Hand-over after my visit to a small maker of parks equipment, which will build this itself and sell it to town gardeners and contractors. Their hedges stand along paths, lawns and planted borders where no tractor gets in, and today men cut them from ladders. They want a self-propelled tracked hedge trimmer with its own engine: 20 a year, mid-priced.

Cutting
- Sides upright, from 0.5 m to 4.8 m above the ground; tops level, up to 3.2 m.
- From 1.2 m upward, the cut must reach 0.9 m past the track, over a border.
- At least 1.4 m of hedge per pass, in growth up to 25 mm thick. Allow for 10 kg of cut branches lying on the cutter.

Getting there
- Folded: through a 1.1 m gate and a 2.6 m high door, and no longer than 2 m.
- At most 1.2 t ready to work, for the trailer.
- Average ground pressure under 40 kPa, for lawns.
- 100 m on the level in five minutes, with the operator riding (1,000 N).
- Side slopes of 15° travelling folded, and 4° while cutting.

Safety
- Letting go of the controls stops all powered motion. Cutters stand still within 3 s.
- The arm must not drop if the engine, a hose or the current fails.
- The operator is screened from thrown material. The machine needs CE marking.

Other use
- In winter the trimming equipment comes off as one unit with a workshop hoist, without draining oil.
- Their existing front tools must fit. These hang on two upright noses, 334 mm apart over the outer faces, with ledges 220 mm and M16 bolts 168 mm above the ground.

It lives outdoors in rain, dust and clippings, and is serviced by the owner's own mechanic with ordinary tools.

## Design

**What the reach asks of the arm**

Three poses size this machine: upright at 4.8 m, level at 3.2 m, and 0.9 m out over a border. The second decides the arm, and the third how far it reaches out.

When the cutter lies flat, its knives hang almost 0.5 m below the joint that tilts it. That joint must therefore rise to about 3.7 m. With a fixed shoulder at 2.1 m and a boom that swings 125°, the boom would have to be 2.3 m long. Folded, it would reach the ground. So I lift the shoulder: a mast with 1,110 mm of travel carries a 1,250 mm boom, which hangs behind the mast for transport.

At full lift and swing the tilt joint stands at 4.06 m. That gives a level cut at 3.57 m, measured at the outermost knives, and an upright cut to 5.45 m.

I put the mast 160 mm off centre, on the side away from the hedge. Tipping is worst with the boom level and the cutter flat and slid out: bar, post and boom (about 190 kg with branches) then pull about 180 kg m outside the roller line. The remaining 820 kg or so, without ballast, holds with 820 × 0.41 = 336 kg m. The 156 kg m between them is safe on level ground, but the machine would tip at about 7°.

So six 25 mm steel plates, 100 kg in all, stand against the pedestal on the mast side. They lie 0.72 m inside the roller line and add 72 kg m. Weight times height is 156 / tan 7° = 1,270 kg m, and the plates add 46. The machine then tips at a slope of 228 / 1,316, or 9.8°. Slopes still need a guard.

**Mast and boom**

The column is 80 × 80 × 8 tube and the sleeve over it 100 × 100 × 5, both S355. The worst arm moment, in that same pose, is about 2.8 kN m. Over the column's section modulus of roughly 42 cm³ that is 67 MPa, or 80 at the lock bolt's slots, which leave 35 cm³. The pads are the harder place: at full lift their centres are 281 mm apart, so each level takes 2.8 / 0.281 = 10 kN, or 9 with the cutter upright. An 8 × 45 mm collar keeps the sleeve's mouth from belling. The local stress at the upper pads is still to be measured.

A two-stage ram lifts the mast. It is 867 mm long when closed. Weight is 2.5 kN and pad friction about 20 × 0.2 = 4 kN; the small stage gives 14 kN.

The boom is 100 × 80 × 5 tube. A 60/30 cylinder pulls a 217 mm lever above the shoulder. The effective lever shrinks to 97 mm at full swing, where the load is still about 2.3 kN m; the drive is rated at 3.0 there. The cylinder uses 385 of its 386 mm, so its ends serve as stops.

**Turning the bar through 215°**

The bar needs 125° to stay upright while the boom rises, and 90° more to lie flat. A cylinder on a plain crank cannot do that without passing dead centre. A rotary actuator could, but it puts weight at the boom's end. I use a 50/30 cylinder on a rocker and link. Flat and slid out, the bar and post need about 0.85 kN m; I reckon on 1.9 from the linkage. The cylinder has a 120 bar relief to protect it.

The bar also slides 275 mm along a 50 mm post. That adds height, and it keeps the bar clear of the boom in the last 20° of tilt.

**The cutter**

A reciprocating shear bar is light, but it jams on wood it cannot close on. Two large rotors would need circles over 0.7 m across, which is awkward beside a folded machine. I choose four rotors at 390 mm pitch with 420 mm cutting circles: 3 × 390 + 420 = 1,590 mm of cut. Each carries two wear-steel knives that swing back from a hard stub.

The circles overlap by 30 mm and the belts do not time them, so every other rotor stands 22 mm further out. With 6 mm knives that leaves 16 mm between neighbours.

Four motors would mean more hoses over every joint. One 11 cm³ gear motor drives the third rotor, and three ribbed belts drive the others. It gives 21 N m at 3,400 rpm, or 7.5 kW. A steel shield stands on the operator's side, and only its rubber flap reaches past the knives.

**Carrier and power**

The rubber tracks are 180 mm wide with 972 mm between axles. Each wheel motor gives 600 N m on a 114.6 mm pitch radius, or 5.2 kN. A 15° grade at the full 1.2 t, with operator, takes 1,302 × 9.81 × sin 15° = 3.3 kN in all. Four rollers a side bear on the belt, and a sprung, greased adjuster tensions it.

A 16.5 kW petrol engine drives a tandem pump. Cutting (38.5 L/min at 135 bar) and travel (19 L/min at 175 bar) together take 14.2 kW of oil power. At a usual pump efficiency of 85% that asks 16.7 kW, so the engine is overloaded if both are loaded fully. A smaller travel section for the pump must be worked out before release; the 0.33 m/s that the brief needs leaves room for one.

The trimming platform is a 25 mm deck on four bolted lugs. Its valves hang underneath, behind a flat-face multi-coupler. Take out four M16 bolts and part the coupler. The platform is then raised a little by its eye, drawn forward from under the oil tank and set down on its own legs. The eye is on the sliding mast, so by itself only oil in the ram would keep the deck from dropping. Before the hoist takes the load, an M12 bolt therefore goes through sleeve and column, 700 mm above the ground with the mast down. Deck, column, pedestal, ballast, valves and ram, about 250 kg, bend it at some 150 MPa; class 8.8 bears 640. The column's holes are slots, which take up the ram's tolerance, and grooves keep the wear pads off their edges. The bolt is kept in the deck's front corner, with its lock nut below. It must be back there before the mast is lifted, for the ram's 27 kN would bend it.

**Making twenty a year**

That number pays for no moulds or dies. Structure is laser-cut plate, folded sheet and sawn tube, welded, with the pivot bores finished after welding. Pins, hubs, rollers and spindles are turned. Wear pads are milled acetal. Engine, pumps, valves, cylinders, tracks, bearings and sensors are bought.

**Hoses, wiring and stopping**

One sleeved bundle rises from the deck to the mast head in a loose S. It is 3.5 m long for ends 3 m apart at full lift. Steel pipes cross the head in a clamp block, then loops pass the boom and tilt joints. The bundle is exposed to branches. A torn hose would spray hot oil, so the sleeve is bought in woven nylon, of a grade rated to contain a burst at the arm circuit's 200 bar. The branches to the cylinders, and short lengths at the bar's tube and motor, are still drawn bare; they need sleeves or guards too.

Every arm cylinder has a holding valve, and the track brakes are spring-applied. A hold-to-run lever under the grab rail feeds every coil, travel included. When the cutter coil drops, its valve blocks the motor lines; 23 N m then stops 0.12 kg m² from 356 rad/s in 1.9 s. Inclinometers let the controller limit travel and reach on a lean.

**Assembly and service**

Chassis and running gear come first, then the power unit on its bed, then the platform. The tracks go over slackened idlers, and the ballast is bolted on. Ram and mast follow, then boom, post and linkage, and last the finished knife bar. Hoses and harness are laid before the top cover, which carries nothing and lifts off alone. Wing screws open the panel at the dipstick and air cleaner. Jack screws tension the belts.

**Check against the brief**

- Upright cut 0.5 to 4.8 m: met, 0.38 to 5.45 m. The lowest point, 0.38 m, is reached only with the bar folded in, the track almost touching the hedge.
- Level cut 3.2 m: met, 3.57 m.
- Reach 0.9 m from 1.2 m up: met, from 0.94 m to well over 4.8 m; the most is 1.10 m.
- Cut per pass 1.4 m: met, 1.59 m.
- 25 mm growth: to be tested.
- 10 kg of branches: included in the arm loads above. At rest the column's 80 MPa and the post's 0.85 kN m / 10.8 cm³ = 79 MPa are under the 355 at which S355 yields. Fatigue at welds and slots isn't shown and has to be worked out; the local stress at the upper pads is still to be measured.
- Gate 1.1 m, door 2.6 m, length 2 m: met, about 0.98 m, 2.30 m and 1.77 m with the step down.
- Mass 1.2 t: to be weighed. I estimate 950 kg, 100 kg of ballast and 55 kg of oil, fuel and hoses: 1,105 kg.
- Ground pressure 40 kPa: met, 11.8 kN / 0.35 m² = 34 kPa.
- 100 m in five minutes: met, 0.46 m/s takes under four.
- Operator's 1,000 N on the step: to be tested.
- Slopes: to be tested. I estimate tipping from 21° folded, even with the mast up. At full lift and reach it is about 12° with the cutter upright and 9.8° with it flat and slid out. Past 5° the machine creeps, or stops if the boom is out, sounds its horn and refuses lift and outward boom. It also refuses to lay the cutter flat or slide it out. From a 4° slope, one track sinking 720 × tan 3° = 38 mm would tip it without the ballast; with it, that takes 720 × tan 5.8° = 73 mm. A deeper hole would still tip it, so the CE assessment must settle whether the reach has to be cut or ballast added.
- Stop on release and 3 s run-down: met by calculation, 1.9 s; to be timed.
- Arm holds on failure: holding valves fitted; to be tested.
- Screening and CE marking: shield fitted; throw test and assessment still to be done.
- Removable platform: met in layout, the lines part at the coupler; how level it hangs, with the mast pinned, is to be tested.
- Front tools: met, the chassis plates end in noses 334 mm apart over the outer faces, with ledges at 220 mm and M16 bolts at 168 mm.
- Weather: sealed bearings, connectors and control box; to be tested.
- Ordinary tools: met for daily service, with wing screws at the engine, grease nipples on the arm, and a 10 mm hexagon key and a spanner for the knives. Changing belts and bearings is still to be tried with the mechanic's own tools.
- Price: not costed.

**Next**

Seven things hold up the release.

1. Weigh the machine.
2. Try its tipping on a ramp, with a sling to catch it.
3. Measure the stress at the upper pads, and work out the arm's fatigue.
4. Time the cutters' run-down, and test that the holding valves keep the arm up.
5. Do the throw test and the CE assessment.
6. Size a smaller travel section for the pump, so that the engine carries cutting and travel together.
7. Add sleeves or guards to the hoses that are still bare.

design.py (build123d, millimetres) builds the pieces and their assembly, and ends with product, the parts list, where each made piece names the folder of its shop programs. Its other words: bodies: what moves as one, the first standing still; joins: how the copies of a body hold; joints: a tree, each at 0 in the pose drawn; stops: copies that meet at the end of a range; loops: pins that close a linkage; couples: gears, screws, belts and cables; springs: their two ends; cables: drawn only; order: each copy with the way it comes from, and how far; show: about six seconds of the product at work; carries: the load of its use; yearly: how many are made in a year; spec: the ratings, loads, sizes and flows of such a product; drives: what moves each axis; tools: tool points with their payload. Part 1 of 6:

FILE: design.py
"""Self-propelled tracked hedge trimmer: carrier, lifting mast, boom, tilting post and four-rotor knife bar."""

import math
from collections import namedtuple

from build123d import *


# Fasteners
CLEAR = {5: 5.5, 6: 6.6, 8: 9, 10: 11, 12: 13, 16: 17}  # clearance holes
PITCH = {5: 0.8, 6: 1, 8: 1.25, 10: 1.5, 12: 1.75, 16: 2}
TAP_DRILL = {5: 4.2, 6: 5, 8: 6.8, 10: 8.5, 12: 10.2, 16: 14}
HEX = {6: (10, 4, 5.2), 8: (13, 5.3, 6.8), 10: (16, 6.4, 8.4), 12: (18, 7.5, 10.8), 16: (24, 10, 14.8)}  # across flats, head, nut
WELD_GAP = 0.3  # a piece that is welded into a cut-out is this much smaller
PIN_PLAY = 0.08  # comes off every pin
PRESS, CLOSE_IN = 0.08, 0.06  # a pressed bush or pin is this much over its seat, and a bush's bore closes by this
BUSH_FIT = 0.06  # s7 outside of the sintered bushes
PIN_THREAD = {8: 18, 12: 26, 16: 34}  # depth of the thread in a pin's end
PIN_HEAD_T, PIN_STOP, STOP_PLAY = 5, (8, 20, 4), 0.3  # a flat on a pivot pin's head lies against a welded stop, so that the pin turns in its bushes only
SIDES = (1, -1)

# Rubber tracks, 180 x 72 x 37
TRACK_X, TRACK_W, TRACK_PITCH, TRACK_LINKS = 360, 180, 72, 37
TEETH = 10
PITCH_R = TEETH * TRACK_PITCH / math.tau
WHEEL_Y = (TRACK_LINKS - TEETH) * TRACK_PITCH / 4
WHEEL_R, CARCASS_R, AXLE_Z = 104, 122, 136
WHEEL_T, TREAD_IN, TREAD_OUT = 25, 33, 48  # the idlers run between the track's guide horns and the rollers outside them

# Track frames
FRAME_W, FRAME_T, FRAME_LOW, FRAME_EAVE, FRAME_TOP = 130, 8, 66, 140, 185
FRAME_RIDGE = FRAME_W / 2 - (FRAME_TOP - FRAME_EAVE)
FRAME_R = 18  # inside the folds
FRAME_FRONT, FRAME_REAR = -510, 350
CHEEK_FRONT, CHEEK_REAR, CHEEK_H, CHEEK_T = -520, -260, 140, 10
ROLLER_COUNT, ROLLER_FRONT, ROLLER_PITCH = 4, -240, 184
ROLLER_YS = [ROLLER_FRONT + k * ROLLER_PITCH for k in range(ROLLER_COUNT)]
ROLLER_D, WAIST_D, AXLE_D, AXLE_THREAD = 110, 60, 25, 22
HUB_D, HUB_BORE, HUB_GAP, SEAL_SLEEVE_L = 68, 40, 1, 9  # rollers and idlers run on two sealed 6205, each behind a lip seal
ROLLER_Z = AXLE_Z - WHEEL_R + ROLLER_D / 2
WHEEL_PLAY = 1  # a roller is this much narrower than its frame, whose legs the bolts draw in, and an idler than its yoke
ROLLER_SPAN = FRAME_W - 2 * FRAME_T - WHEEL_PLAY
YOKE_W, YOKE_H, YOKE_T, YOKE_WEB_Y, YOKE_WEB_T = 128, 60, 10, -354, 15
RAIL_W, RAIL_H, RAIL_L = FRAME_T, 12, 165  # narrower than the yoke's arms, so that the idler's hub turns clear between the rails
RECOIL, SPRING_D, SPRING_WIRE, SPRING_COILS, SPRING_L, SPRING_FREE = 10, 65, 13, 4.25, 112, 119.5  # closed and ground ends; 3.7 kN fitted and 8.5 kN at the stop, over the 7 kN at which a track slips in reverse
ADJUSTER_ROD, ADJUSTER_STROKE, SLACKEN = 32, 60, 25  # a new track takes SLACKEN of the stroke; the rest takes up 70 of its length
ADJUSTER_Z, ADJUSTER_D, ADJUSTER_BARREL, ADJUSTER_FLOOR, ADJUSTER_COLLAR = 142, 42, 108, 8, 58  # the barrel lies over the first roller's waist, and the spring between two rollers
ADJUSTER_STUD, ADJUSTER_TAIL = 21, 30  # M16 ends, past the yoke's web and past the seat
YOKE_REAR = YOKE_WEB_Y + YOKE_WEB_T
SEAT_Y, SEAT_T, SEAT_TONGUE = -92, 12, 58  # the spring's abutment; its tongue hangs between a roller's treads
GREASE_Y, GREASE_RISE, GREASE_VALVE_L, GREASE_WINDOW = -222, 30, 14, 32  # the valve points up and outward at its window, clear of the track's upper run
GREASE_COVER, GREASE_SCREWS = (70, 44, 2), 54
MOTOR_PLATE_T, MOTOR_PLATE_FRONT, TRAVEL_D, TRAVEL_PCD, TRAVEL_SCREWS = 15, 260, 120, 146, 6
GUSSET_T, GUSSET_Z, GUSSET_ROOT, GUSSET_TIP = 8, 112, 320, 395
SPROCKET_T, SPROCKET_R, SPROCKET_PCD, SPROCKET_SCREWS = 20, 121, 142, 8
SPROCKET_SEAT = (FRAME_W - SPROCKET_T) / 2  # from the motor plate

# Chassis
CHASSIS_X, CHASSIS_T, CHASSIS_LOW = 152, 15, 110
NOSE_BOLT, NOSE_TIP, NOSE_LEDGE = (-600, 168), -679, 220  # a front tool hangs on these bolts and ledges
CROSS_YS, CROSS_W, CROSS_H, CROSS_WALL, CROSS_Z = (-150, 198), 100, 60, 8, 108
CROSS_L = 2 * TRACK_X - FRAME_W
CROSS_PLATE_T, FRONT_PLATE_Y, FRONT_PLATE_H, REAR_PLATE_Y, REAR_PLATE_H = 12, -400, 150, 770, 60
LOCK_W, LOCK_T, LOCK_DROP, LOCK_GAP = 60, 20, 40, 1.5  # lugs under deck and bed; shims fill the gap to the chassis plates
DECK_LOCK_YS, BED_LOCK_YS = (-345, 95), (230, 715)
FILTER_AT, FILTER_PORTS, FILTER_PORT_HOLE = (620, 275), 72, 46  # the holes pass the hexagons of G3/4 fittings
FILTER_SCREWS = [(0, s * 20) for s in SIDES]
STEP_PIVOT, STEP_T, STEP_L, STEP_FOLD, STEP_HOLE = (815, 305), 6, 275, 92, 16.5
STEP_X = CHASSIS_X + CHASSIS_T + 9 + STEP_T  # over three washers
STEP_SPRING, STEP_SPRING_H = (16.3, 31.5, 1.25), 1.6  # DIN 2093 B disc springs, 2.15 high when free, hold the step where it is put

# Deck and pedestal
DECK_W, DECK_FRONT, DECK_REAR, DECK_Z, DECK_T = 490, -430, 150, 285, 25
DECK_TOP = DECK_Z + DECK_T
HOSE_HOLE, HOSE_HOLE_D = (-70, -262), 96
DECK_DRAINS, DECK_DRAIN_D, SNIPE = [(205, -320), (205, 60)], 12, 15  # let the rain out of the pedestal
LEG_X, LEG_YS, LEG_L, LEG_T = 215, (-285, 128), 155, 10  # the platform stands on these when it is taken off
MAST_X, MAST_Y = 160, -117
PEDESTAL_W, PEDESTAL_T, PEDESTAL_TOP, PEDESTAL_FRONT, PEDESTAL_REAR = 150, 10, 575, -360, 144
PEDESTAL_IN = PEDESTAL_W - 2 * PEDESTAL_T
PEDESTAL_KNEE, PEDESTAL_BROW, PEDESTAL_BACK = (PEDESTAL_FRONT, 440, 250), (-285, PEDESTAL_TOP, 45), (PEDESTAL_REAR, PEDESTAL_TOP, 190)  # y, z, radius
CROWN_FRONT, CROWN_REAR, BAND_T = -250, -56, 4
BALLAST = [(-350, 365, 5), (134, 365, 8), (134, 565, 180), (-279, 565, 35), (-350, 437, 200)]  # y, z, radius; a drift for the ram's pin passes under it
BALLAST_T, BALLAST_COUNT, BALLAST_BOLTS = 25, 5, [(-300, 400), (90, 400), (-250, 530), (-20, 530)]  # loose plates, on one that is welded to the pedestal
COLUMN, COLUMN_WALL, COLUMN_TOP, COLUMN_CAP_T, KEEP_PLATE_T = 80, 8, 2030, 12, 4
VALVE_H = 60
ARM_VALVE, CUTTER_VALVE, COUPLER = (0, -30, 180), (60, -262, 120), (0, 120, 150)  # x, y and screw spacing
COUPLER_PORTS = (-52, -26, 0, 26, 52)  # drain, return, cutter, arm and plug

# Mast
SLEEVE, SLEEVE_WALL, SLEEVE_LOW, SLEEVE_TOP = 100, 5, 585, 2140
COLLAR_T, COLLAR_H = 8, 45  # keeps the mast's mouth from belling under the 9 kN of a lower pad; it is open toward the ram
PIVOT_Z, PIVOT_D, PIVOT_CLEAR, HEAD_T, PIVOT_WASHER_T = 2085, 50, 51, 10, 6
PIVOT_FLAT, DOWEL_AT, DOWEL_D, DOWEL_L, DOWEL_SUNK = 26, (0, -17), 8, 16, 11  # a dowel keys the boom pin to its washer, whose flat lies against a stop
PAD_T, PAD_SHIM_T, PAD_L, STUD_D, STUD_L = 3.5, 1.2, 70, 12, 6  # acetal wear pads; each shim is picked, from none to 2.5, to leave 0.3 of play on the tubes as they come
MAST_PAD_W, MAST_STUD_PITCH, MAST_STUD_Y, SEAM_GROOVE = 44, 22, 25, (14, 1.5)  # the groove clears the tube's weld bead and the lock bolt's slots
CARRIAGE_PAD_W, CARRIAGE_STUD_PITCH = 28, 36
MAST_STUDS, CARRIAGE_STUDS = [(s * MAST_STUD_PITCH / 2, MAST_STUD_Y) for s in SIDES], [(0, s * CARRIAGE_STUD_PITCH / 2) for s in SIDES]
LIFTING_EYE_Z = 1960
MAST_LOCK_Z, MAST_LOCK_SLOT, MAST_LOCK_PARK = 700, 21, (-215, -400)  # an M12 bolt locks the lowered mast to its column for the hoist, and is kept in the deck
PIN_D, EYE_W, LUG_GAP, LUG_T, LUG_W, LUG_H = 25, 30, 32, 12, 60, 38
RAM_X, RAM_TOP_Z, RAM_STROKE = 175, 1215, 555
RAM_Y, RAM_LOW_Z = MAST_Y - SLEEVE / 2 - LUG_H, DECK_TOP + LUG_H
RAM_L = RAM_TOP_Z - RAM_LOW_Z
RAM_PIN_L, KEEPER_AT = PEDESTAL_W - PEDESTAL_T - 0.5, (RAM_Y, RAM_LOW_Z + 20)
DRIFT_HOLE = 12  # a drift drives the ram's pin out through it
RAM_HOLE, RAM_PIPE_R, RAM_PORT_D, RAM_GALLERY = 68, 40, 14, 6  # the base pipe lies close to the barrel, and passes a notch in the pedestal's crown
RAM_CLAMP = 265  # holds that pipe; from the base pin
RAM_TIE_ZS, RAM_HOSE_R, RAM_HOSE_TURN = (773, 876), 36, 205  # the ram's own hoses are tied to its barrel
BOOM_FOOT = (180, 1260)  # lower pin of the boom cylinder
STUB_X, STUB_REAR, CAP_T = 170, 45, 4
STUB_Z = BOOM_FOOT[1] - LUG_H - COLUMN / 2
MANIFOLD_AT, MANIFOLD_SCREWS, MANIFOLD, MANIFOLD_RISE = (-82, 52), 32, (76, 72, 40), 23  # from the boom pivot
PIPES = [(18, -15, 28), (15, 9, 28), *[(8, x, 47) for x in range(-26, 27, 13)], (6, 28, 28)]  # size and place in the clamp block, the sensors' lead last; the unions are staggered inside the sleeves

# Boom and tilt linkage: y runs up the hanging boom
BOOM_L, BOOM_LEAN, BOOM_SWING = 1250, 8.5, 125
BOOM_W, BOOM_D, BOOM_WALL, BOOM_TAIL, BOOM_SHORT = 100, 80, 5, 50, 135
SIDE_T = 10  # lever, fork and knuckle plates
BOOM_GRIP = BOOM_D + 2 * SIDE_T
LEVER_TIP = (93, 196)
BOOM_HUB_SEAT, BOOM_HUB_L, BOOM_BUSH_D, BOOM_BUSH_L, BOOM_BUSH_FLANGE = 76, 105, 60, 40, 4
BOOM_HUB_D = BOOM_HUB_SEAT - WELD_GAP
ANCHOR = (-150, -208)  # upper pin of the tilt cylinder
ROCKER_PIVOT, ROCKER_L, ROCKER_T, LINK_L, LINK_T = (55, 85), 303, 15, 296, 8
CRANK_PIN = (-95, 55)
TILT_SWING, TILT_PIN_D, TILT_HUB_D, LINK_HUB_D, BOSS_L = 215, 30, 55, 45, 24.5
ROCKER_GAP = BOOM_GRIP + 2
SMALL_BUSH = (25, 32, 20, 39, 3.5)  # ISO 2795 flanged bushes: bore, outside, length, flange and its thickness
LARGE_BUSH = (30, 38, 30, 46, 4)
LINK_BUSH, LINK_BOSS_L = (TILT_PIN_D, 34, 30), (ROCKER_GAP - LUG_GAP - 1) / 2  # ISO 3547 wrapped bushes, which run dry
GUARD_W, GUARD_L, GUARD_T, GUARD_OFF, GUARD_SCREWS = 40, 440, 2, 37, (42, 62)
BOOM_CLIP_YS, CLIP_D, CLIP_ARM = (-330, -760), 49, 36

# Post and carriage
POST_X, POST, POST_WALL, POST_LOW, POST_TOP = -235, 50, 5, 960, 2165
CARRIAGE, CARRIAGE_WALL, CARRIAGE_LOW, CARRIAGE_TOP = 70, 5, 1175, 1845
SLIDE_X, SLIDE_LOW, SLIDE_TOP, SLIDE_PIN_D, SLIDE_STROKE = -172, 1132, 1820, 16, 275
KNUCKLE_GRIP = POST + 2 * SIDE_T
CLAMP_Z, CLAMP_H, CLAMP_BOLT_X, CLAMP_BOLTS = 1350, 120, -328, 64
CLAMP_GAP = 2  # the plates stand so much wider than the bar's tube, and a shim fills it
SPACER_D, SPACER_SEAT = 20, 20.25  # sleeves in the bar's tube take the clamp bolts' load

# Knife bar: x runs up the bar, z toward the hedge from the case's face
TUBE_X, TUBE_LOW = -340, 450
CASE_X, CASE_W, CASE_DEEP, CASE_T, CASE_LOW, CASE_TOP = -408, 166, 56, 4, 400, 1942
CASE_Y = -(CARRIAGE + CASE_W) / 2
ROTOR_TOP, ROTOR_PITCH, DRIVEN = 1760, 390, 2
ROTOR_ZS = [ROTOR_TOP - k * ROTOR_PITCH for k in range(4)]
TENSION_WAY = {0: 1, 1: 1, 3: -1}  # these housings slide away from the motor
TENSION_SLOT, JACK_X, JACK_Z, JACK_T = 24, 97, 17, 10
FOOT_T, COVER_T, STRIP_W, STRIP_T, STRIP_SCREWS = 8, 2, 28, 8, 5
SHIELD_T, SHIELD_FRONT, SHIELD_REAR, SHIELD_SHORT, SHIELD_OVER = 2.5, -25, 150, 16, 5  # its steel ends so far short of the inner knives' cut, and reaches so far over the tips' circles
RIB_T, RIB_COUNT, RIB_LOW, RIB_SPACING, RIB_SCREWS = 4, 5, 495, 350, (32, 30)  # ribs lift the shield's first mode well over the rotors' 57 Hz; four screws stand round each
SHIELD_HOLE = 6  # for M5 screws, with room for what tube and shield shrink in welding
FLAP_T, FLAP_PAST, FLAP_GRIP, FLAP_STRIP_T, FLAP_SCREWS = 6, 15, 25, 3, 9  # only rubber reaches past the knives, and it is too short to fold into their circles
COVER_POST_ZS, COVER_POST_D, POST_THREAD = (470, 785, 1175, 1565, 1880), 14, 18
BEARING_BORE, BEARING_D, BEARING_W, BEARING_RACE, BEARING_GAP = 25, 52, 15, 33.6, 20  # 6205
BEARING_ZS = (-10, BEARING_W + BEARING_GAP - 10)
BEARING_TOP = BEARING_ZS[1] + BEARING_W
HOUSING_D, HOUSING_L, HOUSING_FLANGE, HOUSING_FLANGE_T, HOUSING_PILOT, HOUSING_BACK = 70, 52, 160, 8, 64, -13
HOUSING_HOLES = [(x, y) for x in (66, -66) for y in (26, -26)]
SEAL_BORE, SEAL_W, CLIP_GROOVE = 30, 7, (55, 2.15)
DISC_D, DISC_Z, DISC_T, DISC_BORE, SHAFT_FLANGE, DISC_PCD, DISC_SINK = 200, 54, 16, 24, 70, 50, 18
DISC_SEAT = DISC_Z + DISC_T / 2
STAGGER = 22  # every other rotor stands so much further out: the knives' circles overlap, and neighbours pass 16 apart
ROTOR_OUT = [STAGGER, 0, STAGGER, 0]
KNIFE_W, KNIFE_T, KNIFE_R, CUT_R, KNIFE_EDGE, KNIFE_BEVEL = 50, 6, 80, 210, 100, 25
SHOULDER_D, SHOULDER_L, SHOULDER_SUNK, KNIFE_PLAY = 20, 12, 5.5, 0.5  # each knife swings right round on a shouldered bolt that is tight in the disc
KNIFE_HOLE = SHOULDER_D + KNIFE_PLAY
PULLEY_D, PULLEY_TOP, PULLEY_LOW, PULLEY_RECESS, PULLEY_FLOOR, NUT_SEAT = 110, -6, -50, 68, -14.5, -36.5
BELT_ZS, RIBS, RIB_PITCH, GROOVE_DEEP, GROOVE_FLOOR, GROOVE_ANGLE = (-17.5, -38.5), 5, 3.56, 3, 0.7, 40  # ISO 9982 PK
KEY_W, KEY_H, KEY_L, KEY_SUNK, KEY_Z = 8, 7, 18, 4, -24  # DIN 6885
DRIVE_PCD, DRIVE_PIN_D, DRIVE_BUSH_D, DRIVE_BUSH_L, RUBBER_SQUEEZE = 72, 10, 18, 16, 0.3
COUPLING_D, COUPLING_T, COUPLING_L, COUPLING_Z = 90, 12, 30, -52
SEAT_D, SEAT_H, SEAT_BORE, KEY_ACCESS = 164, 32, 96, 7
SEAT_PLATE_L, SEAT_PLATE_T, SEAT_SPIGOT, SPIGOT_L, SEAT_SCREWS = 170, 8, 126, 5, (100, 108)  # the spigot centres the motor on its spindle
GEAR_PILOT, GEAR_SHAFT, GEAR_FLANGE_T, GEAR_OFFSET = 36.5, 18, 16, 15.5  # European group 2 flange: its holes, 96 x 71.5, lie 32.5 and 63.5 from the shaft
MOTOR_KEY, COUPLING_KEYWAY, PULLEY_KEYWAY = 6, GEAR_SHAFT / 2 + 2.8, BEARING_BORE / 2 + 3.3  # DIN 6885
GEAR_HOLES = [(GEAR_OFFSET + x, y) for x in (48, -48) for y in (35.75, -35.75)]
SEAT_Z = -CASE_DEEP - SEAT_PLATE_T
BAR_CLIP_X, BAR_CLIP_Z = -322, 1540

# Power unit
BED_Z, BED_T, HOOD_X, HOOD_FRONT, HOOD_REAR = 330, 10, 252, 163, 770
BED_TOP = BED_Z + BED_T
WALL_T, WALL_R, WALL_FLANGE, PANEL_T = 5, 5, 46, 2.5
PANEL_LOW, SEAM_Y, SEAM_Z, SHOULDER_Z, ROOF_X, ROOF_Z, ROOF_R = 325, 410, 872, 925, 215, 1045, 12
PANEL_SCREW_ZS, COVER_SCREW_Z, PANEL_HOLE = (375, 845), 890, 6.5
FRONT_SCREW_Y, REAR_SCREW_Y, SEAM_SCREW = HOOD_FRONT + 31, HOOD_REAR - 31, 13
HOOD_POST_W, HOOD_POST_TOP = 50, 905
ANGLE, SHELF_Z, SHELF_FRONT, SHELF_SCREW_YS = 30, 826, 330, (360, 700)
SHELF_TOP = SHELF_Z + WALL_T
VENT_W, VENT_LEAN = 16, 27
FRONT_VENTS = [(247, 520, 170), (277, 545, 200), (328, 565, 170), (232, 445, 85), (266, 372, 32), (322, 374, 50), (353, 418, 8)]  # y, z, length
REAR_VENTS = [(452, 722, 70), (498, 746, 85), (545, 762, 75), (586, 790, 55),
              (470, 566, 88), (514, 596, 95), (563, 614, 110), (612, 634, 110), (661, 658, 110), (702, 688, 92),
              (497, 412, 110), (542, 430, 105), (585, 448, 88), (449, 508, 12), (613, 520, 22), (664, 535, 28), (720, 541, 42)]
EXHAUST_AT, EXHAUST_WINDOW = (670, 467), (90, 70)
ENGINE_Y, CRANK_H, MOUNT_H = 425, 140, 30
CRANK_Z = BED_TOP + MOUNT_H + CRANK_H
MOUNTS = [(x, y) for x in (110, -110) for y in (470, 660)]
BELL_L, BELL_PCD, CRANKCASE_W = 80, 146, 270
SILENCER_SCREWS = [(y, 535) for y in (520, 600)]
EXHAUST_PORT_X, EXHAUST_PORT_Y, EXHAUST_PORT_Z, HEADER_Y, HEADER_D, HEADER_T = 144, 644, 654, 668, 32, 6  # the ports on the heads' rear faces
HEADER_SCREWS = [(s * EXHAUST_PORT_X, EXHAUST_PORT_Z + t * 24) for s in SIDES for t in SIDES]
CARBURETTOR_TOP = 716
HEAT_T, HEAT_LOW, HEAT_TOP, HEAT_OUT, HEAT_YS = 1.5, 405, 550, 100, (460, 720)  # shields mounts and bed from the silencer
BED_OPENING = (55, 300, 150, 180)  # x, y, width, length
COOLER_AT, COOLER_SCREWS = (195, 295), 120
BATTERY_AT, BATTERY, STRAP_T, STRAP_W, STRAP_FOOT, STRAP_R, STRAP_PLAY = (-123, 295), (126, 166, 175), 3, 30, 38, 4, 0.3
STRAP_PAD_L, STRAP_PAD_T, STRAP_SQUEEZE = 120, 6, 2  # the strap clamps the battery through a foam pad
STRAP_H, STRAP_SCREWS = BATTERY[2] + STRAP_PAD_T - STRAP_SQUEEZE, BATTERY[0] + 52
TANK_W, TANK_FRONT, TANK_REAR, TANK_LOW, TANK_TOP, TANK_T, TANK_R = 340, 110, 320, 795, 1212, 4, 6
SUCTION_AT, RETURN_AT, DRAIN_AT = (0, 265), (110, 280), (75, 215)
PLUG_AT, BAFFLE_X, BAFFLE_L, BAFFLE_H = (-100, 136), 40, 166, 250  # returning oil goes round the baffle's front edge to reach the strainer
FILLER_AT, TANK_BOSS_L, PORT_STUD = (130, 215), 16, 16
Port = namedtuple("Port", "d pitch core boss hole flats seal")  # ISO 228 thread, its weld boss, the adapter's hexagon and the bonded seal
SMALL_PORT, LARGE_PORT = Port(26.44, 1.814, 24.5, 48, 30, 36, (27.05, 34.93, 2.49)), Port(41.91, 2.309, 39.5, 62, 45, 55, (42.93, 52.38, 3.38))  # G3/4 and G1 1/4
GAUGE_X, GAUGE_ZS, GAUGE_T, GAUGE_PAD_T, PROBE_Z = 125, (980, 1107), 14, 10, 873
EAR_W, EAR_T, EAR_HOLE, EAR_ZS = 40, 10, 23, (850, 950)
FUEL_AT, FUEL, FUEL_NECK, FUEL_FOOT = (65, 440), (250, 200, 165), (140, 400), 5
SCUPPER_D, SCUPPER_LOW, SCUPPER_SEAL, SCUPPER_DRAIN, SCUPPER_HOLE = 96, 1010, (84, 96, 8), (208, 192), 14  # a cup round the neck leads spilt petrol out under the bed, away from the engine
SCUPPER_TOP, SCUPPER_OUT = ROOF_Z - PANEL_T - 6, (FUEL_NECK[0] + SCUPPER_D / 2 + 8, FUEL_NECK[1], SCUPPER_LOW + 6)
BOX_AT, BOX, BOX_WALL, LID_H, BOARD_LIFT = (100, 622), (200, 120, 62), 3, 8, 9
BOARD, BOARD_T, BOARD_HOLES = (164, 96), 1.6, (154, 86)
TERMINALS = {"supply": (-72, 19), "hold lever": (-58, 39), "right joystick": (-22, 38), "left joystick": (14, 38), "start and horn": (50, 38),
             "platform": (13, -36), "travel": (-40, -36), "inclinometer": (-60, -36)}  # on the board
LID_HOLES, SOCKET_YS, SOCKET_Z = (184, 104), (-24, 24), 38
SOCKET_D, SOCKET_FLANGE, SOCKET_THREAD, PLUG_L = 32, 3, 12, 44  # the harness plugs into the box, and M32 x 1.5 threads hold socket and plug
FUSE_AT, FUSE_SCREWS, LEAD_CLIP_AT = (-205, 490), 64, (44, 450)
CONSOLE_XS, CONSOLE_Y, CONSOLE_L, CONSOLE_TOP, CONSOLE_T = (150, -180), 640, 135, 1140, 3
WALL_TOP = ROOF_Z - PANEL_T - 0.5
STAND_X, STAND_FRONT, STAND_T, STAND_EAR_Z, COVER_PLAY = 196, 555, 4, 965, 4  # the console stands on a deck that is bolted to the rear wall, and the cover lifts off round it
STAND_BOLTS = [(s * (STAND_X - STAND_T - EAR_HOLE), STAND_EAR_Z + t * (EAR_ZS[1] - EAR_ZS[0]) / 2) for s in SIDES for t in SIDES]
LEVER_XS, LEVER_SWING, TRAVEL_VALVE_SCREWS = (75, 25), 18, 110
TRAVEL_VALVE_X = sum(LEVER_XS) / 2
TRAVEL_BLOCK, TRAVEL_BLOCK_X, PORT_ROW, PORT_PITCH = (144, 96, 62), 45, 34, 32  # the ports stand a spanner's room apart
TRAVEL_COILS, TRAVEL_COIL_D, TRAVEL_COIL_L = [(-7, 638), (-7, 672)], 30, 45  # of the inlet section: run, and full speed
CONTROL_HOLE = 22.3  # IEC 60947 panel hole
JOYSTICKS_AT, STOP_AT, HORN_AT, START_AT = [(-150, 676), (-65, 676)], (-150, 604), (-104, 604), (-58, 604)  # on the console, 800 above the step
CONTROL_Z, KEY_X, ENGINE_CONTROL_XS, PANEL_FUSE_Z = 1000, 0, (55, -55), 950  # key, throttle, choke and the coils' fuse on the rear wall
ROOF_LEADS, ROOF_LEAD_HOLE, WALL_LEAD, WALL_LEAD_HOLE = (-108, 642), 40, (-84, 960), 12
GRAB_D, GRAB_WALL, GRAB_W, GRAB_R, GRAB_LOW, GRAB_TOP = 25, 3, 220, 50, 900, 1236  # 900 above the step
GRAB_H, GRAB_SCREW_ZS, HOLD_X = GRAB_TOP - GRAB_D / 2 - GRAB_LOW, (920, 1020), -45  # the hand that holds the rail holds the lever under it
SENSOR_H, SENSOR_SCREWS, SHELF_SENSOR_AT, BOOM_SENSOR_Y, POST_SENSOR_Z = 14, 52, (-100, 540), -400, 1040  # inclinometers

# Bought cylinders: bore, rod, tube, stroke, pin to pin closed, both pins, the necks of both eyes, the rod eye's width, and the holding valve's place, angle and size
Ram = namedtuple("Ram", "bore rod tube stroke closed pin tip base neck wide valve turn block")
BOOM_CYLINDER = Ram(60, 30, 70, 386, 625, PIN_D, PIN_D, 31, 75, EYE_W, 365, 145, (170, 34, 36))
TILT_CYLINDER = Ram(50, 30, 60, 496, 706, PIN_D, TILT_PIN_D, 66, 40, EYE_W, 215, 135, (60, 34, 34))
SLIDE_CYLINDER = Ram(32, 20, 40, SLIDE_STROKE, SLIDE_TOP - SLIDE_LOW, SLIDE_PIN_D, SLIDE_PIN_D, 22, 130, POST - 2, 420, -40, (50, 28, 30))
LIFT_RAM = Ram(53, 32, 62, 2 * RAM_STROKE, RAM_L, PIN_D, PIN_D, 31, 115, EYE_W, 680, 70, (70, 38, 44))
PISTON_L, GLAND_L = 36, 45


# Sketch and placing aids

def outline(*corners):
    """A face through corners (x, y); a third number rounds that corner."""
    with BuildSketch() as shape:
        Polygon(*[c[:2] for c in corners], align=None)
        for c in corners:
            if len(c) > 2:
                fillet(shape.vertices().sort_by_distance((*c[:2], 0))[0], c[2])
    return shape.sketch


def around(*circles):
    """A face drawn anticlockwise round circles (x, y, r); a negative r is a hollow corner, 0 a sharp one."""
    rim = lambda c, a: (c[0] + c[2] * math.cos(a), c[1] + c[2] * math.sin(a))
    pairs = list(zip(circles, circles[1:] + circles[:1]))
    normals = [math.atan2(b[1] - a[1], b[0] - a[0]) - math.acos((a[2] - b[2]) / math.dist(a[:2], b[:2])) for a, b in pairs]
    with BuildSketch() as shape:
        with BuildLine():
            for k, (a, b) in enumerate(pairs):
                before, after = normals[k - 1], normals[k]
                turn = (after - before) % math.tau - (math.tau if a[2] < 0 else 0)
                if a[2]:
                    ThreePointArc(rim(a, before), rim(a, before + turn / 2), rim(a, after))
                Line(rim(a, after), rim(b, after))
        make_face()
    return shape.sketch


def bent(t, r, *corners):
    """The section of a folded sheet: one face runs through the corners and the metal lies to its left. r is the inside radius; a corner's third number is an outside radius of its own."""
    points = [Vector(c[:2]) for c in corners]
    ways = [(b - a).normalized() for a, b in zip(points, points[1:])]
    near, far = [], []
    for c, p, a, b in zip(corners, points, ways[:1] + ways, ways + ways[-1:]):
        q = p + Vector(-(a + b).Y, (a + b).X) * (t / (1 + a.dot(b)))
        turn, outside = a.cross(b).Z, c[2] if len(c) > 2 else r + t
        radii = ((), ()) if abs(turn) < 1e-9 else ((outside,), (outside - t,)) if turn > 0 else ((outside - t,), (outside,))
        near.append((p.X, p.Y, *radii[0]))
        far.append((q.X, q.Y, *radii[1]))
    return outline(*near, *far[::-1])


def holes(d, *points):
    with Locations(*points):
        Circle(d / 2, mode=Mode.SUBTRACT)


def ring(d, count, start=0):
    return [(d / 2 * math.cos(a), d / 2 * math.sin(a)) for a in (math.radians(start + 360 * k / count) for k in range(count))]


def pair(x, y, spacing):
    return [(x + s * spacing / 2, y) for s in SIDES]


def grid(w, h):
    return [(a * w / 2, b * h / 2) for a in SIDES for b in SIDES]


def hollow_section(w, h, wall):
    """EN 10219 cold-formed tube."""
    RectangleRounded(w, h, 2 * wall)
    RectangleRounded(w - 2 * wall, h - 2 * wall, wall, mode=Mode.SUBTRACT)


def tube_profile(bore, d, length, edge=0.5):
    """The half section of a plain sleeve with lead-in chamfers."""
    a, b = bore / 2, d / 2
    return [(a + edge, 0), (b - edge, 0), (b, edge), (b, length - edge), (b - edge, length), (a + edge, length), (a, length - edge), (a, edge)]


def tapped_end(d, deep, z=0, way=1):
    """The half section of a blind tapped hole that opens at z: thread, spare depth and drill point."""
    core, end = TAP_DRILL[d] / 2, deep + 3 * PITCH[d]
    return [(d / 2, z), (d / 2, z + way * deep), (core, z + way * deep), (core, z + way * end), (0, z + way * (end + 0.6 * core))]


def on(point, way, x=None):
    return Location(Plane(origin=point, x_dir=x, z_dir=way))


def toward(a, b):
    """A place at a in the arm's plane, with its x toward b."""
    return FRONT * Location((*a, 0), (0, 0, math.degrees(math.atan2(b[1] - a[1], b[0] - a[0]))))


def spot(place, *point):
    return (place * Pos(*point)).position


def in_plane(place, point):
    p = spot(place, *point, 0)
    return p.X, p.Z


def meet(a, ra, b, rb):
    """The point ra from a and rb from b, on the right of the line from a to b."""
    d = math.dist(a, b)
    angle = math.atan2(b[1] - a[1], b[0] - a[0]) - math.acos((ra * ra + d * d - rb * rb) / (2 * ra * d))
    return a[0] + ra * math.cos(angle), a[1] + ra * math.sin(angle)


UP = (Align.CENTER, Align.CENTER, Align.MIN)
DOWN = (Align.CENTER, Align.CENTER, Align.MAX)
FRONT, SIDE, FLIP = Location(Plane.XZ), Location(Plane.YZ), Rot(180, 0, 0)


# Undercarriage

WINDOWS = [on((s * (FRAME_W / 2 + FRAME_RIDGE) / 2, GREASE_Y, (FRAME_EAVE + FRAME_TOP) / 2), (s, 0, 1), (0, 1, 0)) for s in SIDES]  # on both slopes, so that one frame serves either side


def make_track_frame():
    half = FRAME_W / 2
    with BuildPart() as frame:
        with BuildSketch(Plane.XZ.offset(-FRAME_REAR)):
            add(bent(FRAME_T, FRAME_R, (half, FRAME_LOW), (half, FRAME_EAVE), (FRAME_RIDGE, FRAME_TOP), (-FRAME_RIDGE, FRAME_TOP), (-half, FRAME_EAVE), (-half, FRAME_LOW)))
        extrude(amount=FRAME_REAR - FRAME_FRONT)
        with BuildSketch(Plane.YZ):
            way, end = AXLE_Z - YOKE_H / 2 - 0.3, YOKE_REAR + RECOIL + SLACKEN  # the yoke slides on this edge
            add(outline((FRAME_FRONT, way), (end, way), (end, FRAME_TOP + 1), (FRAME_FRONT, FRAME_TOP + 1)))
            with Locations(*[(y, ROLLER_Z) for y in ROLLER_YS]):
                Circle(CLEAR[12] / 2)
        extrude(amount=FRAME_W, both=True, mode=Mode.SUBTRACT)
        with Locations(*WINDOWS):
            Cylinder(GREASE_WINDOW / 2, FRAME_T, align=DOWN, mode=Mode.SUBTRACT)
            with Locations(*pair(0, 0, GREASE_SCREWS)):
                Cylinder(3, FRAME_T, align=DOWN, mode=Mode.SUBTRACT)
    return frame.part


def make_grease_cover():
    with BuildPart() as cover:
        with BuildSketch():
            RectangleRounded(*GREASE_COVER[:2], 8)
            holes(CLEAR[6], *pair(0, 0, GREASE_SCREWS))
        extrude(amount=GREASE_COVER[2])
    return cover.part


def make_cheek():
    with BuildPart() as cheek:
        with BuildSketch():
            RectangleRounded(CHEEK_REAR - CHEEK_FRONT, CHEEK_H, 14)
        extrude(amount=CHEEK_T)
    return cheek.part


def make_guide_rail():
    with BuildPart() as rail:
        with BuildSketch():
            Rectangle(RAIL_W, RAIL_H)
        extrude(amount=RAIL_L)
    return rail.part


def make_adjuster_seat():
    drop, tongue = FRAME_T + WELD_GAP / 2, SEAT_TONGUE / 2
    top, ridge = FRAME_TOP - ADJUSTER_Z - drop, FRAME_RIDGE - drop * math.tan(math.radians(22.5))
    half = [(tongue, -tongue, 12), (tongue, 0, 3), (ridge + top, 0, 2), (ridge, top, FRAME_R)]
    with BuildPart() as seat:
        with BuildSketch():
            add(outline(*half, *[(-x, y, r) for x, y, r in half[::-1]]))
            holes(CLEAR[16], (0, 0))
        extrude(amount=SEAT_T)
    return seat.part


def make_motor_plate():
    bolt = (ROLLER_YS[-1] - WHEEL_Y, ROLLER_Z - AXLE_Z)
    nose, low = MOTOR_PLATE_FRONT - WHEEL_Y, FRAME_LOW - AXLE_Z - 4
    with BuildPart() as plate:
        with BuildSketch():
            add(around((0, 0, 92), (nose + 10, -10, 10), (nose + 10, low + 10, 10)))
            holes(TRAVEL_D + 0.6, (0, 0))
            holes(CLEAR[10], *ring(TRAVEL_PCD, TRAVEL_SCREWS))
            holes(30, bolt)
        extrude(amount=MOTOR_PLATE_T)
    return plate.part


def make_gusset():  # takes the sprocket's overhung pull from the motor plate into the chassis
    inner, outer, front = CHASSIS_X + CHASSIS_T, CROSS_L / 2 - MOTOR_PLATE_T, CROSS_YS[1] + CROSS_W / 2
    with BuildPart() as gusset:
        with BuildSketch():
            add(outline((inner, front), (outer, front), (outer, GUSSET_TIP), (inner, GUSSET_ROOT)))
        extrude(amount=GUSSET_T)
    return gusset.part


def make_cross_tube():
    with BuildPart() as tube:
        with BuildSketch():
            hollow_section(CROSS_W, CROSS_H, CROSS_WALL)
        extrude(amount=CROSS_L)
    return tube.part


def make_chassis_plate():
    with BuildPart() as plate:
        with BuildSketch():
            add(around((NOSE_TIP + 12, NOSE_LEDGE - 12, 12), (-585, CHASSIS_LOW + 90, 90), (330, CHASSIS_LOW + 50, 50), (STEP_PIVOT[0] + 60, BED_Z - 15, 15),
                       (HOOD_FRONT, BED_Z, 0), (HOOD_FRONT, DECK_Z, 0), (-565, DECK_Z - 10, 10), (-643, NOSE_LEDGE + 10, -10)))
            with Locations(*[(y, CROSS_Z) for y in CROSS_YS]):
                RectangleRounded(CROSS_W + WELD_GAP, CROSS_H, 2 * CROSS_WALL, mode=Mode.SUBTRACT)
            holes(CLEAR[16], NOSE_BOLT, *[(y, DECK_Z - LOCK_DROP) for y in DECK_LOCK_YS], *[(y, BED_Z - LOCK_DROP) for y in BED_LOCK_YS])
            holes(STEP_HOLE, STEP_PIVOT)
            with Locations(FILTER_AT):
                holes(CLEAR[8], *FILTER_SCREWS)
                holes(FILTER_PORT_HOLE, *pair(0, 0, FILTER_PORTS))
        extrude(amount=CHASSIS_T)
    return plate.part


def make_front_plate():
    with BuildPart() as plate:
        with BuildSketch():
            Rectangle(2 * CHASSIS_X, FRONT_PLATE_H)
        extrude(amount=CROSS_PLATE_T)
    return plate.part


def make_rear_plate():
    with BuildPart() as plate:
        with BuildSketch():
            Rectangle(2 * CHASSIS_X, REAR_PLATE_H)
        extrude(amount=CROSS_PLATE_T)
    return plate.part


def make_step():
    half, top = STEP_X, BED_Z + STEP_T - STEP_PIVOT[1]
    with BuildPart() as step:
        with BuildSketch(Plane.XZ.offset(22)):
            add(bent(STEP_T, 10, (half, -22), (half, top), (-half, top), (-half, -22)))
        extrude(amount=-STEP_L - 22)
        with BuildSketch(Plane.YZ):
            add(outline((-22, top - 18), (32, top - 18, 1.5), (32, top + 1), (-22, top + 1)))  # the tread starts behind the pivots
            Circle(STEP_HOLE / 2)
        extrude(amount=half, both=True, mode=Mode.SUBTRACT)
        with BuildSketch(Plane.XY.offset(top)):
            with Locations((0, 170)):
                with GridLocations(48, 45, 6, 3):
                    Circle(11)  # grip and drain holes
        extrude(amount=-STEP_T, mode=Mode.SUBTRACT)
    return step.part


def bearing_seats(width):
    """The half section of a wheel's bore, from one end of its hub to the middle."""
    end, r = width / 2 - HUB_GAP, BEARING_D / 2
    floor = width / 2 - SEAL_SLEEVE_L - BEARING_W
    return [(HUB_BORE / 2, floor), (r, floor), (r, end - 1), (r + 0.5, end), (HUB_D / 2 - 1, end), (HUB_D / 2, end - 1)]


def make_roller():
    r = ROLLER_D / 2
    half = [*bearing_seats(ROLLER_SPAN), (HUB_D / 2, TREAD_OUT), (r - 2, TREAD_OUT), (r, TREAD_OUT - 2), (r, TREAD_IN + 2), (r - 2, TREAD_IN), (WAIST_D / 2, TREAD_IN)]
    with BuildPart() as roller:
        with BuildSketch(Plane.XZ):
            add(outline(*half, *[(x, -z) for x, z in half[::-1]]))
        revolve(axis=Axis.Z)
    return roller.part


def make_seal_sleeve():  # the lip runs on it, and it holds the bearing off the frame
    with BuildPart() as sleeve:
        with BuildSketch(Plane.XZ):
            add(outline(*tube_profile(AXLE_D + 0.05, SEAL_BORE, SEAL_SLEEVE_L)))
        revolve(axis=Axis.Z)
    return sleeve.part


def tapped_axle(d, length):
    r, end = d / 2, length / 2
    with BuildPart() as axle:
        with BuildSketch(Plane.XZ):
            add(outline(*tapped_end(12, AXLE_THREAD, -end)[::-1], (r - 1, -end), (r, 1 - end), (r, end - 1), (r - 1, end), *tapped_end(12, AXLE_THREAD, end, -1)))
        revolve(axis=Axis.Z)
    return axle.part


def make_roller_axle():
    return tapped_axle(AXLE_D, ROLLER_SPAN)


YOKE_GAP = YOKE_W - 2 * YOKE_T
IDLER_SPAN = YOKE_GAP - WHEEL_PLAY
AXLE_SCREW = on((0, 0, YOKE_T / 2), (-1, 0, 0))


def make_idler_hub():
    half = bearing_seats(IDLER_SPAN)
    with BuildPart() as hub:
        with BuildSketch(Plane.XZ):
            add(outline(*half, *[(x, -z) for x, z in half[::-1]]))
        revolve(axis=Axis.Z)
    return hub.part


def make_idler():
    with BuildPart() as disc:
        with BuildSketch():
            Circle(WHEEL_R)
            holes(HUB_D + WELD_GAP, (0, 0))
            holes(26, *ring(132, 6))
        extrude(amount=WHEEL_T)
    return disc.part


def make_idler_axle():  # set screws hold it in the yoke
    with BuildPart() as axle:
        Cylinder(AXLE_D / 2, YOKE_W)
        chamfer(axle.edges().filter_by(GeomType.CIRCLE), 1)
    return axle.part


def make_yoke_arm():
    reach = YOKE_WEB_Y + WHEEL_Y
    with BuildPart() as arm:
        with BuildSketch():
            add(around((0, 0, YOKE_H / 2), (reach, -YOKE_H / 2, 0), (reach, YOKE_H / 2, 0)))
            holes(AXLE_D + 0.2, (0, 0))
        extrude(amount=YOKE_T)
        with Locations(AXLE_SCREW):
            Cylinder(2.5, YOKE_H / 2, align=UP, mode=Mode.SUBTRACT)
    return arm.part


def make_yoke_web():
    with BuildPart() as web:
        with BuildSketch():
            Rectangle(YOKE_W, YOKE_H)
            holes(CLEAR[16], (0, ADJUSTER_Z - AXLE_Z))
        extrude(amount=YOKE_WEB_T)
    return web.part


def make_recoil_spring():
    with BuildPart() as spring:
        with BuildSketch():
            Circle(SPRING_D / 2)
            holes(SPRING_D - 2 * SPRING_WIRE, (0, 0))
        extrude(amount=SPRING_L)
    return spring.part


def make_sprocket():
    with BuildPart() as sprocket:
        with BuildSketch():
            Circle(WHEEL_R)
            with PolarLocations(0, TEETH):
                add(outline((WHEEL_R - 6, -18), (SPROCKET_R, -8, 5), (SPROCKET_R, 8, 5), (WHEEL_R - 6, 18)))
            holes(TRAVEL_D + 0.3, (0, 0))
            holes(CLEAR[8], *ring(SPROCKET_PCD, SPROCKET_SCREWS))
        extrude(amount=SPROCKET_T)
    return sprocket.part


def track_place(s):
    """A place on the track, s along its pitch line from the rear: at the nearest point between the axles, with x outward."""
    arc, run = math.pi * PITCH_R, 2 * WHEEL_Y
    s = (s + arc / 2) % (TRACK_LINKS * TRACK_PITCH)
    way, s = (1, s) if s < arc + run else (-1, s - arc - run)
    return Location((way * (WHEEL_Y - max(s - arc, 0)), 0, 0), (0, 0, math.degrees(min(s, arc) / PITCH_R) - 90 * way))


def make_track():
    windows = [track_place(k * TRACK_PITCH) for k in range(TRACK_LINKS)]
    bars = [track_place((k + 0.5) * TRACK_PITCH) for k in range(TRACK_LINKS)]
    with BuildPart() as track:
        with BuildSketch():
            SlotCenterToCenter(2 * WHEEL_Y, 2 * CARCASS_R)
            SlotCenterToCenter(2 * WHEEL_Y, 2 * WHEEL_R, mode=Mode.SUBTRACT)
        extrude(amount=TRACK_W / 2, both=True)
        for s, row in zip(SIDES, (windows, bars)):  # two staggered rows of lugs
            with BuildSketch(Plane.XY.offset(s * 17)):
                with Locations(*row):
                    add(outline((CARCASS_R - 5, -22), (AXLE_Z + 1, -14), (AXLE_Z + 1, 14), (CARCASS_R - 5, 22)))
                SlotCenterToCenter(2 * WHEEL_Y, 2 * AXLE_Z, mode=Mode.INTERSECT)
            extrude(amount=s * (TRACK_W / 2 - 21))
        with BuildSketch(Plane.XY.offset(15), Plane.XY.offset(-31)):  # guide horns on the steel bars
            with Locations(*bars):
                add(outline((WHEEL_R - 21, -6), (WHEEL_R + 2, -14), (WHEEL_R + 2, 14), (WHEEL_R - 21, 6)))
        extrude(amount=16)
        with BuildSketch():
            with Locations(*windows):
                add(outline((WHEEL_R - 8, -21), (AXLE_Z, -15), (AXLE_Z, 15), (WHEEL_R - 8, 21)))
        extrude(amount=13, both=True, mode=Mode.SUBTRACT)
    return track.part


def make_travel_motor():
    with BuildPart() as motor:
        Cylinder(TRAVEL_D / 2, 95, align=DOWN)
        chamfer(motor.edges().group_by(Axis.Z)[0], 6)
        Cylinder(65, 40, align=UP)
        with BuildSketch():
            Circle(85)
            holes(10, *ring(TRAVEL_PCD, TRAVEL_SCREWS))
        extrude(amount=15)
        with Locations((0, 0, 40)):
            Cylinder(30.05, 60, align=DOWN, mode=Mode.SUBTRACT)
        with Locations((0, 0, -95)):
            Box(64, 32, 8, align=DOWN)  # port block
    return motor.part


def make_travel_hub():
    with BuildPart() as hub:
        with BuildSketch(Plane.XZ):
            add(outline((0, -19.9), (30, -19.9), (30, 40.1), (80, 40.1), (80, SPROCKET_SEAT), (TRAVEL_D / 2, SPROCKET_SEAT), (TRAVEL_D / 2, 134, 5), (48, 134), (48, 138), (0, 138)))
        revolve(axis=Axis.Z)
        with Locations(*[(x, y, SPROCKET_SEAT) for x, y in ring(SPROCKET_PCD, SPROCKET_SCREWS)]):
            Cylinder(4, 15, align=DOWN, mode=Mode.SUBTRACT)
    return hub.part


def make_grease_cylinder():  # z points to the front from its seat; the tail's nut preloads the spring, and a shoulder stops the recoil before the spring is solid
    r, bore, tail, floor, mouth = ADJUSTER_D / 2, ADJUSTER_ROD / 2, -SEAT_T - ADJUSTER_TAIL, SPRING_L + ADJUSTER_FLOOR, SPRING_L + ADJUSTER_BARREL
    valve = Plane((0, r, SEAT_Y - GREASE_Y), (0, 0, 1), (0, 1, 0))
    with BuildPart() as barrel:
        with BuildSketch(Plane.XZ):
            add(outline((0, tail), (8, tail), (8, RECOIL), (18, RECOIL), (18, SPRING_L), (ADJUSTER_COLLAR / 2, SPRING_L), (ADJUSTER_COLLAR / 2, floor), (r, floor), (r, mouth), (bore, mouth), (bore, floor), (0, floor)))
        revolve(axis=Axis.Z)
        with BuildSketch(valve.offset(-2)):  # grease valve: a nipple on a hexagon, which is slackened to let the grease out
            RegularPolygon(6.5, 6, major_radius=False)
        extrude(amount=8)
        with Locations(valve):
            Cylinder(3.25, GREASE_VALVE_L, align=UP)
    return barrel.part


ADJUSTER_L = SEAT_Y - YOKE_WEB_Y + ADJUSTER_STUD


def make_grease_piston():
    r, face, shoulder = ADJUSTER_ROD / 2 - 0.05, SPRING_L + ADJUSTER_FLOOR + SLACKEN, SEAT_Y - YOKE_REAR
    with BuildPart() as piston:
        with BuildSketch(Plane.XZ):
            add(outline((0, face), (r, face), (r, shoulder), (8, shoulder), (8, ADJUSTER_L), (0, ADJUSTER_L)))
        revolve(axis=Axis.Z)
    return piston.part

# Hood frame, panels and tank

def make_lock_lug():
    with BuildPart() as lug:
        with BuildSketch():
            add(around((0, 0, 26), (LOCK_W / 2, LOCK_DROP, 0), (-LOCK_W / 2, LOCK_DROP, 0)))
            holes(16, (0, 0))
        extrude(amount=LOCK_T)
    return lug.part


def make_bed():
    with BuildPart() as bed:
        with BuildSketch():
            with Locations((0, (HOOD_FRONT + HOOD_REAR) / 2)):
                RectangleRounded(2 * HOOD_X, HOOD_REAR - HOOD_FRONT, WALL_R + WALL_T)
            with Locations(BED_OPENING[:2]):
                RectangleRounded(*BED_OPENING[2:], 25, mode=Mode.SUBTRACT)
            holes(CLEAR[10], *MOUNTS)
            holes(SCUPPER_HOLE, SCUPPER_DRAIN)
            holes(CLEAR[8], *[(COOLER_AT[0], COOLER_AT[1] + s * COOLER_SCREWS / 2) for s in SIDES])
            holes(8, *pair(*BATTERY_AT, STRAP_SCREWS))
            holes(5, *[(FUSE_AT[0], FUSE_AT[1] + s * FUSE_SCREWS / 2) for s in SIDES])
        extrude(amount=BED_T)
    return bed.part


def hood_wall(face, way):
    """A cross wall of the hood, with a tapped flange at each side; it is cut to the roof's shape above them."""
    lip, tangent = face + way * WALL_FLANGE, HOOD_X - WALL_R - WALL_T - 2
    with BuildPart() as wall:
        with BuildSketch(Plane.XY.offset(BED_TOP)):
            add(bent(WALL_T, WALL_R, (-way * HOOD_X, lip), (-way * HOOD_X, face), (way * HOOD_X, face), (way * HOOD_X, lip)))
        extrude(amount=HOOD_POST_TOP - BED_TOP)
        with BuildSketch(Plane.XZ.offset(-face)):
            half = [(tangent, HOOD_POST_TOP), (tangent, SHOULDER_Z + 30), (ROOF_X - 3, WALL_TOP, ROOF_R)]
            add(outline(*half, *[(-c[0], *c[1:]) for c in half[::-1]]))
        extrude(amount=-way * WALL_T)
        with BuildSketch(Plane.YZ):
            with Locations(*[(FRONT_SCREW_Y if way > 0 else REAR_SCREW_Y, z) for z in (*PANEL_SCREW_ZS, COVER_SCREW_Z)]):
                Circle(2.5)
        extrude(amount=HOOD_X, both=True, mode=Mode.SUBTRACT)
    return wall.part


def make_bulkhead():
    with BuildPart() as wall:
        add(hood_wall(HOOD_FRONT, 1))
        with BuildSketch(Plane.XZ.offset(-HOOD_FRONT)):
            half = TANK_W / 2 + 1
            add(outline((-half, TANK_LOW), (half, TANK_LOW), (half, ROOF_Z), (-half, ROOF_Z)))
            with Locations(*[p for z in EAR_ZS for p in pair(0, z, TANK_W + 2 * EAR_HOLE)]):
                Circle(CLEAR[8] / 2)
            with Locations(LEAD_CLIP_AT):
                Circle(2.5)
        extrude(amount=-WALL_T, mode=Mode.SUBTRACT)
    return wall.part


def make_rear_wall():
    with BuildPart() as wall:
        add(hood_wall(HOOD_REAR, -1))
        with BuildSketch(Plane.XZ.offset(-HOOD_REAR)):
            with Locations(*[(x, CONTROL_Z) for x in (KEY_X, *ENGINE_CONTROL_XS)], (KEY_X, PANEL_FUSE_Z)):
                Circle(CONTROL_HOLE / 2)
            with Locations(*[p for z in GRAB_SCREW_ZS for p in pair(0, z, GRAB_W)], *STAND_BOLTS):
                Circle(CLEAR[8] / 2)
            with Locations(WALL_LEAD):
                Circle(WALL_LEAD_HOLE / 2)
            with Locations((0, CRANK_Z + 50)):
                with GridLocations(32, 150, 10, 2):
                    SlotOverall(130, 10, rotation=90)  # the engine's cooling air
        extrude(amount=WALL_T, mode=Mode.SUBTRACT)
    return wall.part


def make_hood_post():
    with BuildPart() as post:
        with BuildSketch():
            Rectangle(HOOD_POST_W, HOOD_POST_TOP - BED_TOP, align=(Align.CENTER, Align.MIN))
            holes(5, (0, COVER_SCREW_Z - BED_TOP), *[p for z in PANEL_SCREW_ZS for p in pair(0, z - BED_TOP, 2 * SEAM_SCREW)])
        extrude(amount=WALL_T)
    return post.part


HOOD_RAIL_L = HOOD_REAR - HOOD_FRONT - 2 * (WALL_T + WALL_R + 1)
HOOD_MIDDLE = (HOOD_FRONT + HOOD_REAR) / 2
SHELF_SCREW_X = HOOD_X - WALL_T - 18
RAIL_HOLES = (SHELF_SCREW_YS[0] - HOOD_MIDDLE, HOOD_MIDDLE - SHELF_SCREW_YS[0], SHELF_SCREW_YS[1] - HOOD_MIDDLE, HOOD_MIDDLE - SHELF_SCREW_YS[1])


def make_hood_rail():
    with BuildPart() as rail:
        with BuildSketch():
            add(outline((0, 0), (ANGLE, 0), (ANGLE, WALL_T), (WALL_T, WALL_T), (WALL_T, ANGLE), (0, ANGLE)))
        extrude(amount=HOOD_RAIL_L / 2, both=True)
        with BuildSketch(Plane.XZ):
            with Locations(*[(HOOD_X - WALL_T - SHELF_SCREW_X, z) for z in RAIL_HOLES]):
                Circle(2.5)
        extrude(amount=-WALL_T, mode=Mode.SUBTRACT)
    return rail.part


def make_grab_rail():
    with BuildPart() as rail:
        with BuildLine() as path:
            FilletPolyline((-GRAB_W / 2, 0), (-GRAB_W / 2, GRAB_H), (GRAB_W / 2, GRAB_H), (GRAB_W / 2, 0), radius=GRAB_R)
        with BuildSketch(Plane.XZ):
            with Locations((-GRAB_W / 2, 0)):
                Circle(GRAB_D / 2)
                Circle(GRAB_D / 2 - GRAB_WALL, mode=Mode.SUBTRACT)
        sweep(path=path.wire())
        with Locations(*[p for z in GRAB_SCREW_ZS for p in pair(0, z - GRAB_LOW, GRAB_W)]):
            Hole(CLEAR[8] / 2)
        with Locations((HOLD_X, GRAB_H)):
            Hole(CLEAR[6] / 2)
    return rail.part


def make_rail_plug():
    with BuildPart() as plug:
        Cylinder(GRAB_D / 2, 4, align=DOWN)
        Cylinder(GRAB_D / 2 - GRAB_WALL, 12, align=UP)  # its ribs are drawn squeezed into the tube
    return plug.part


FUEL_SCREWS = [(FUEL_AT[0] + s * (FUEL[0] / 2 + 12), FUEL_AT[1] + t * 60) for s in SIDES for t in SIDES]
BOX_SCREWS = [(BOX_AT[0], BOX_AT[1] + s * (BOX[1] / 2 + 10)) for s in SIDES]
SHELF_SCREWS = [(s * SHELF_SCREW_X, y) for s in SIDES for y in SHELF_SCREW_YS]


def make_shelf():
    half, rear = HOOD_X - WALL_T - 2, HOOD_REAR - WALL_FLANGE - 4
    with BuildPart() as shelf:
        with BuildSketch():
            add(outline((-half, SHELF_FRONT, 5), (-205, SHELF_FRONT, 5), (-205, 430, 20), (-90, 430, 20), (-90, SHELF_FRONT, 5), (half, SHELF_FRONT, 5), (half, rear, 5), (-half, rear, 5)))
            holes(CLEAR[5], *SHELF_SCREWS)
            holes(5, *FUEL_SCREWS, *BOX_SCREWS, *pair(*SHELF_SENSOR_AT, SENSOR_SCREWS))
        extrude(amount=WALL_T)
    return shelf.part


def vents(rows):
    for y, z, length in rows:
        with Locations((y, z)):
            SlotCenterToCenter(length, VENT_W, rotation=90 + VENT_LEAN)
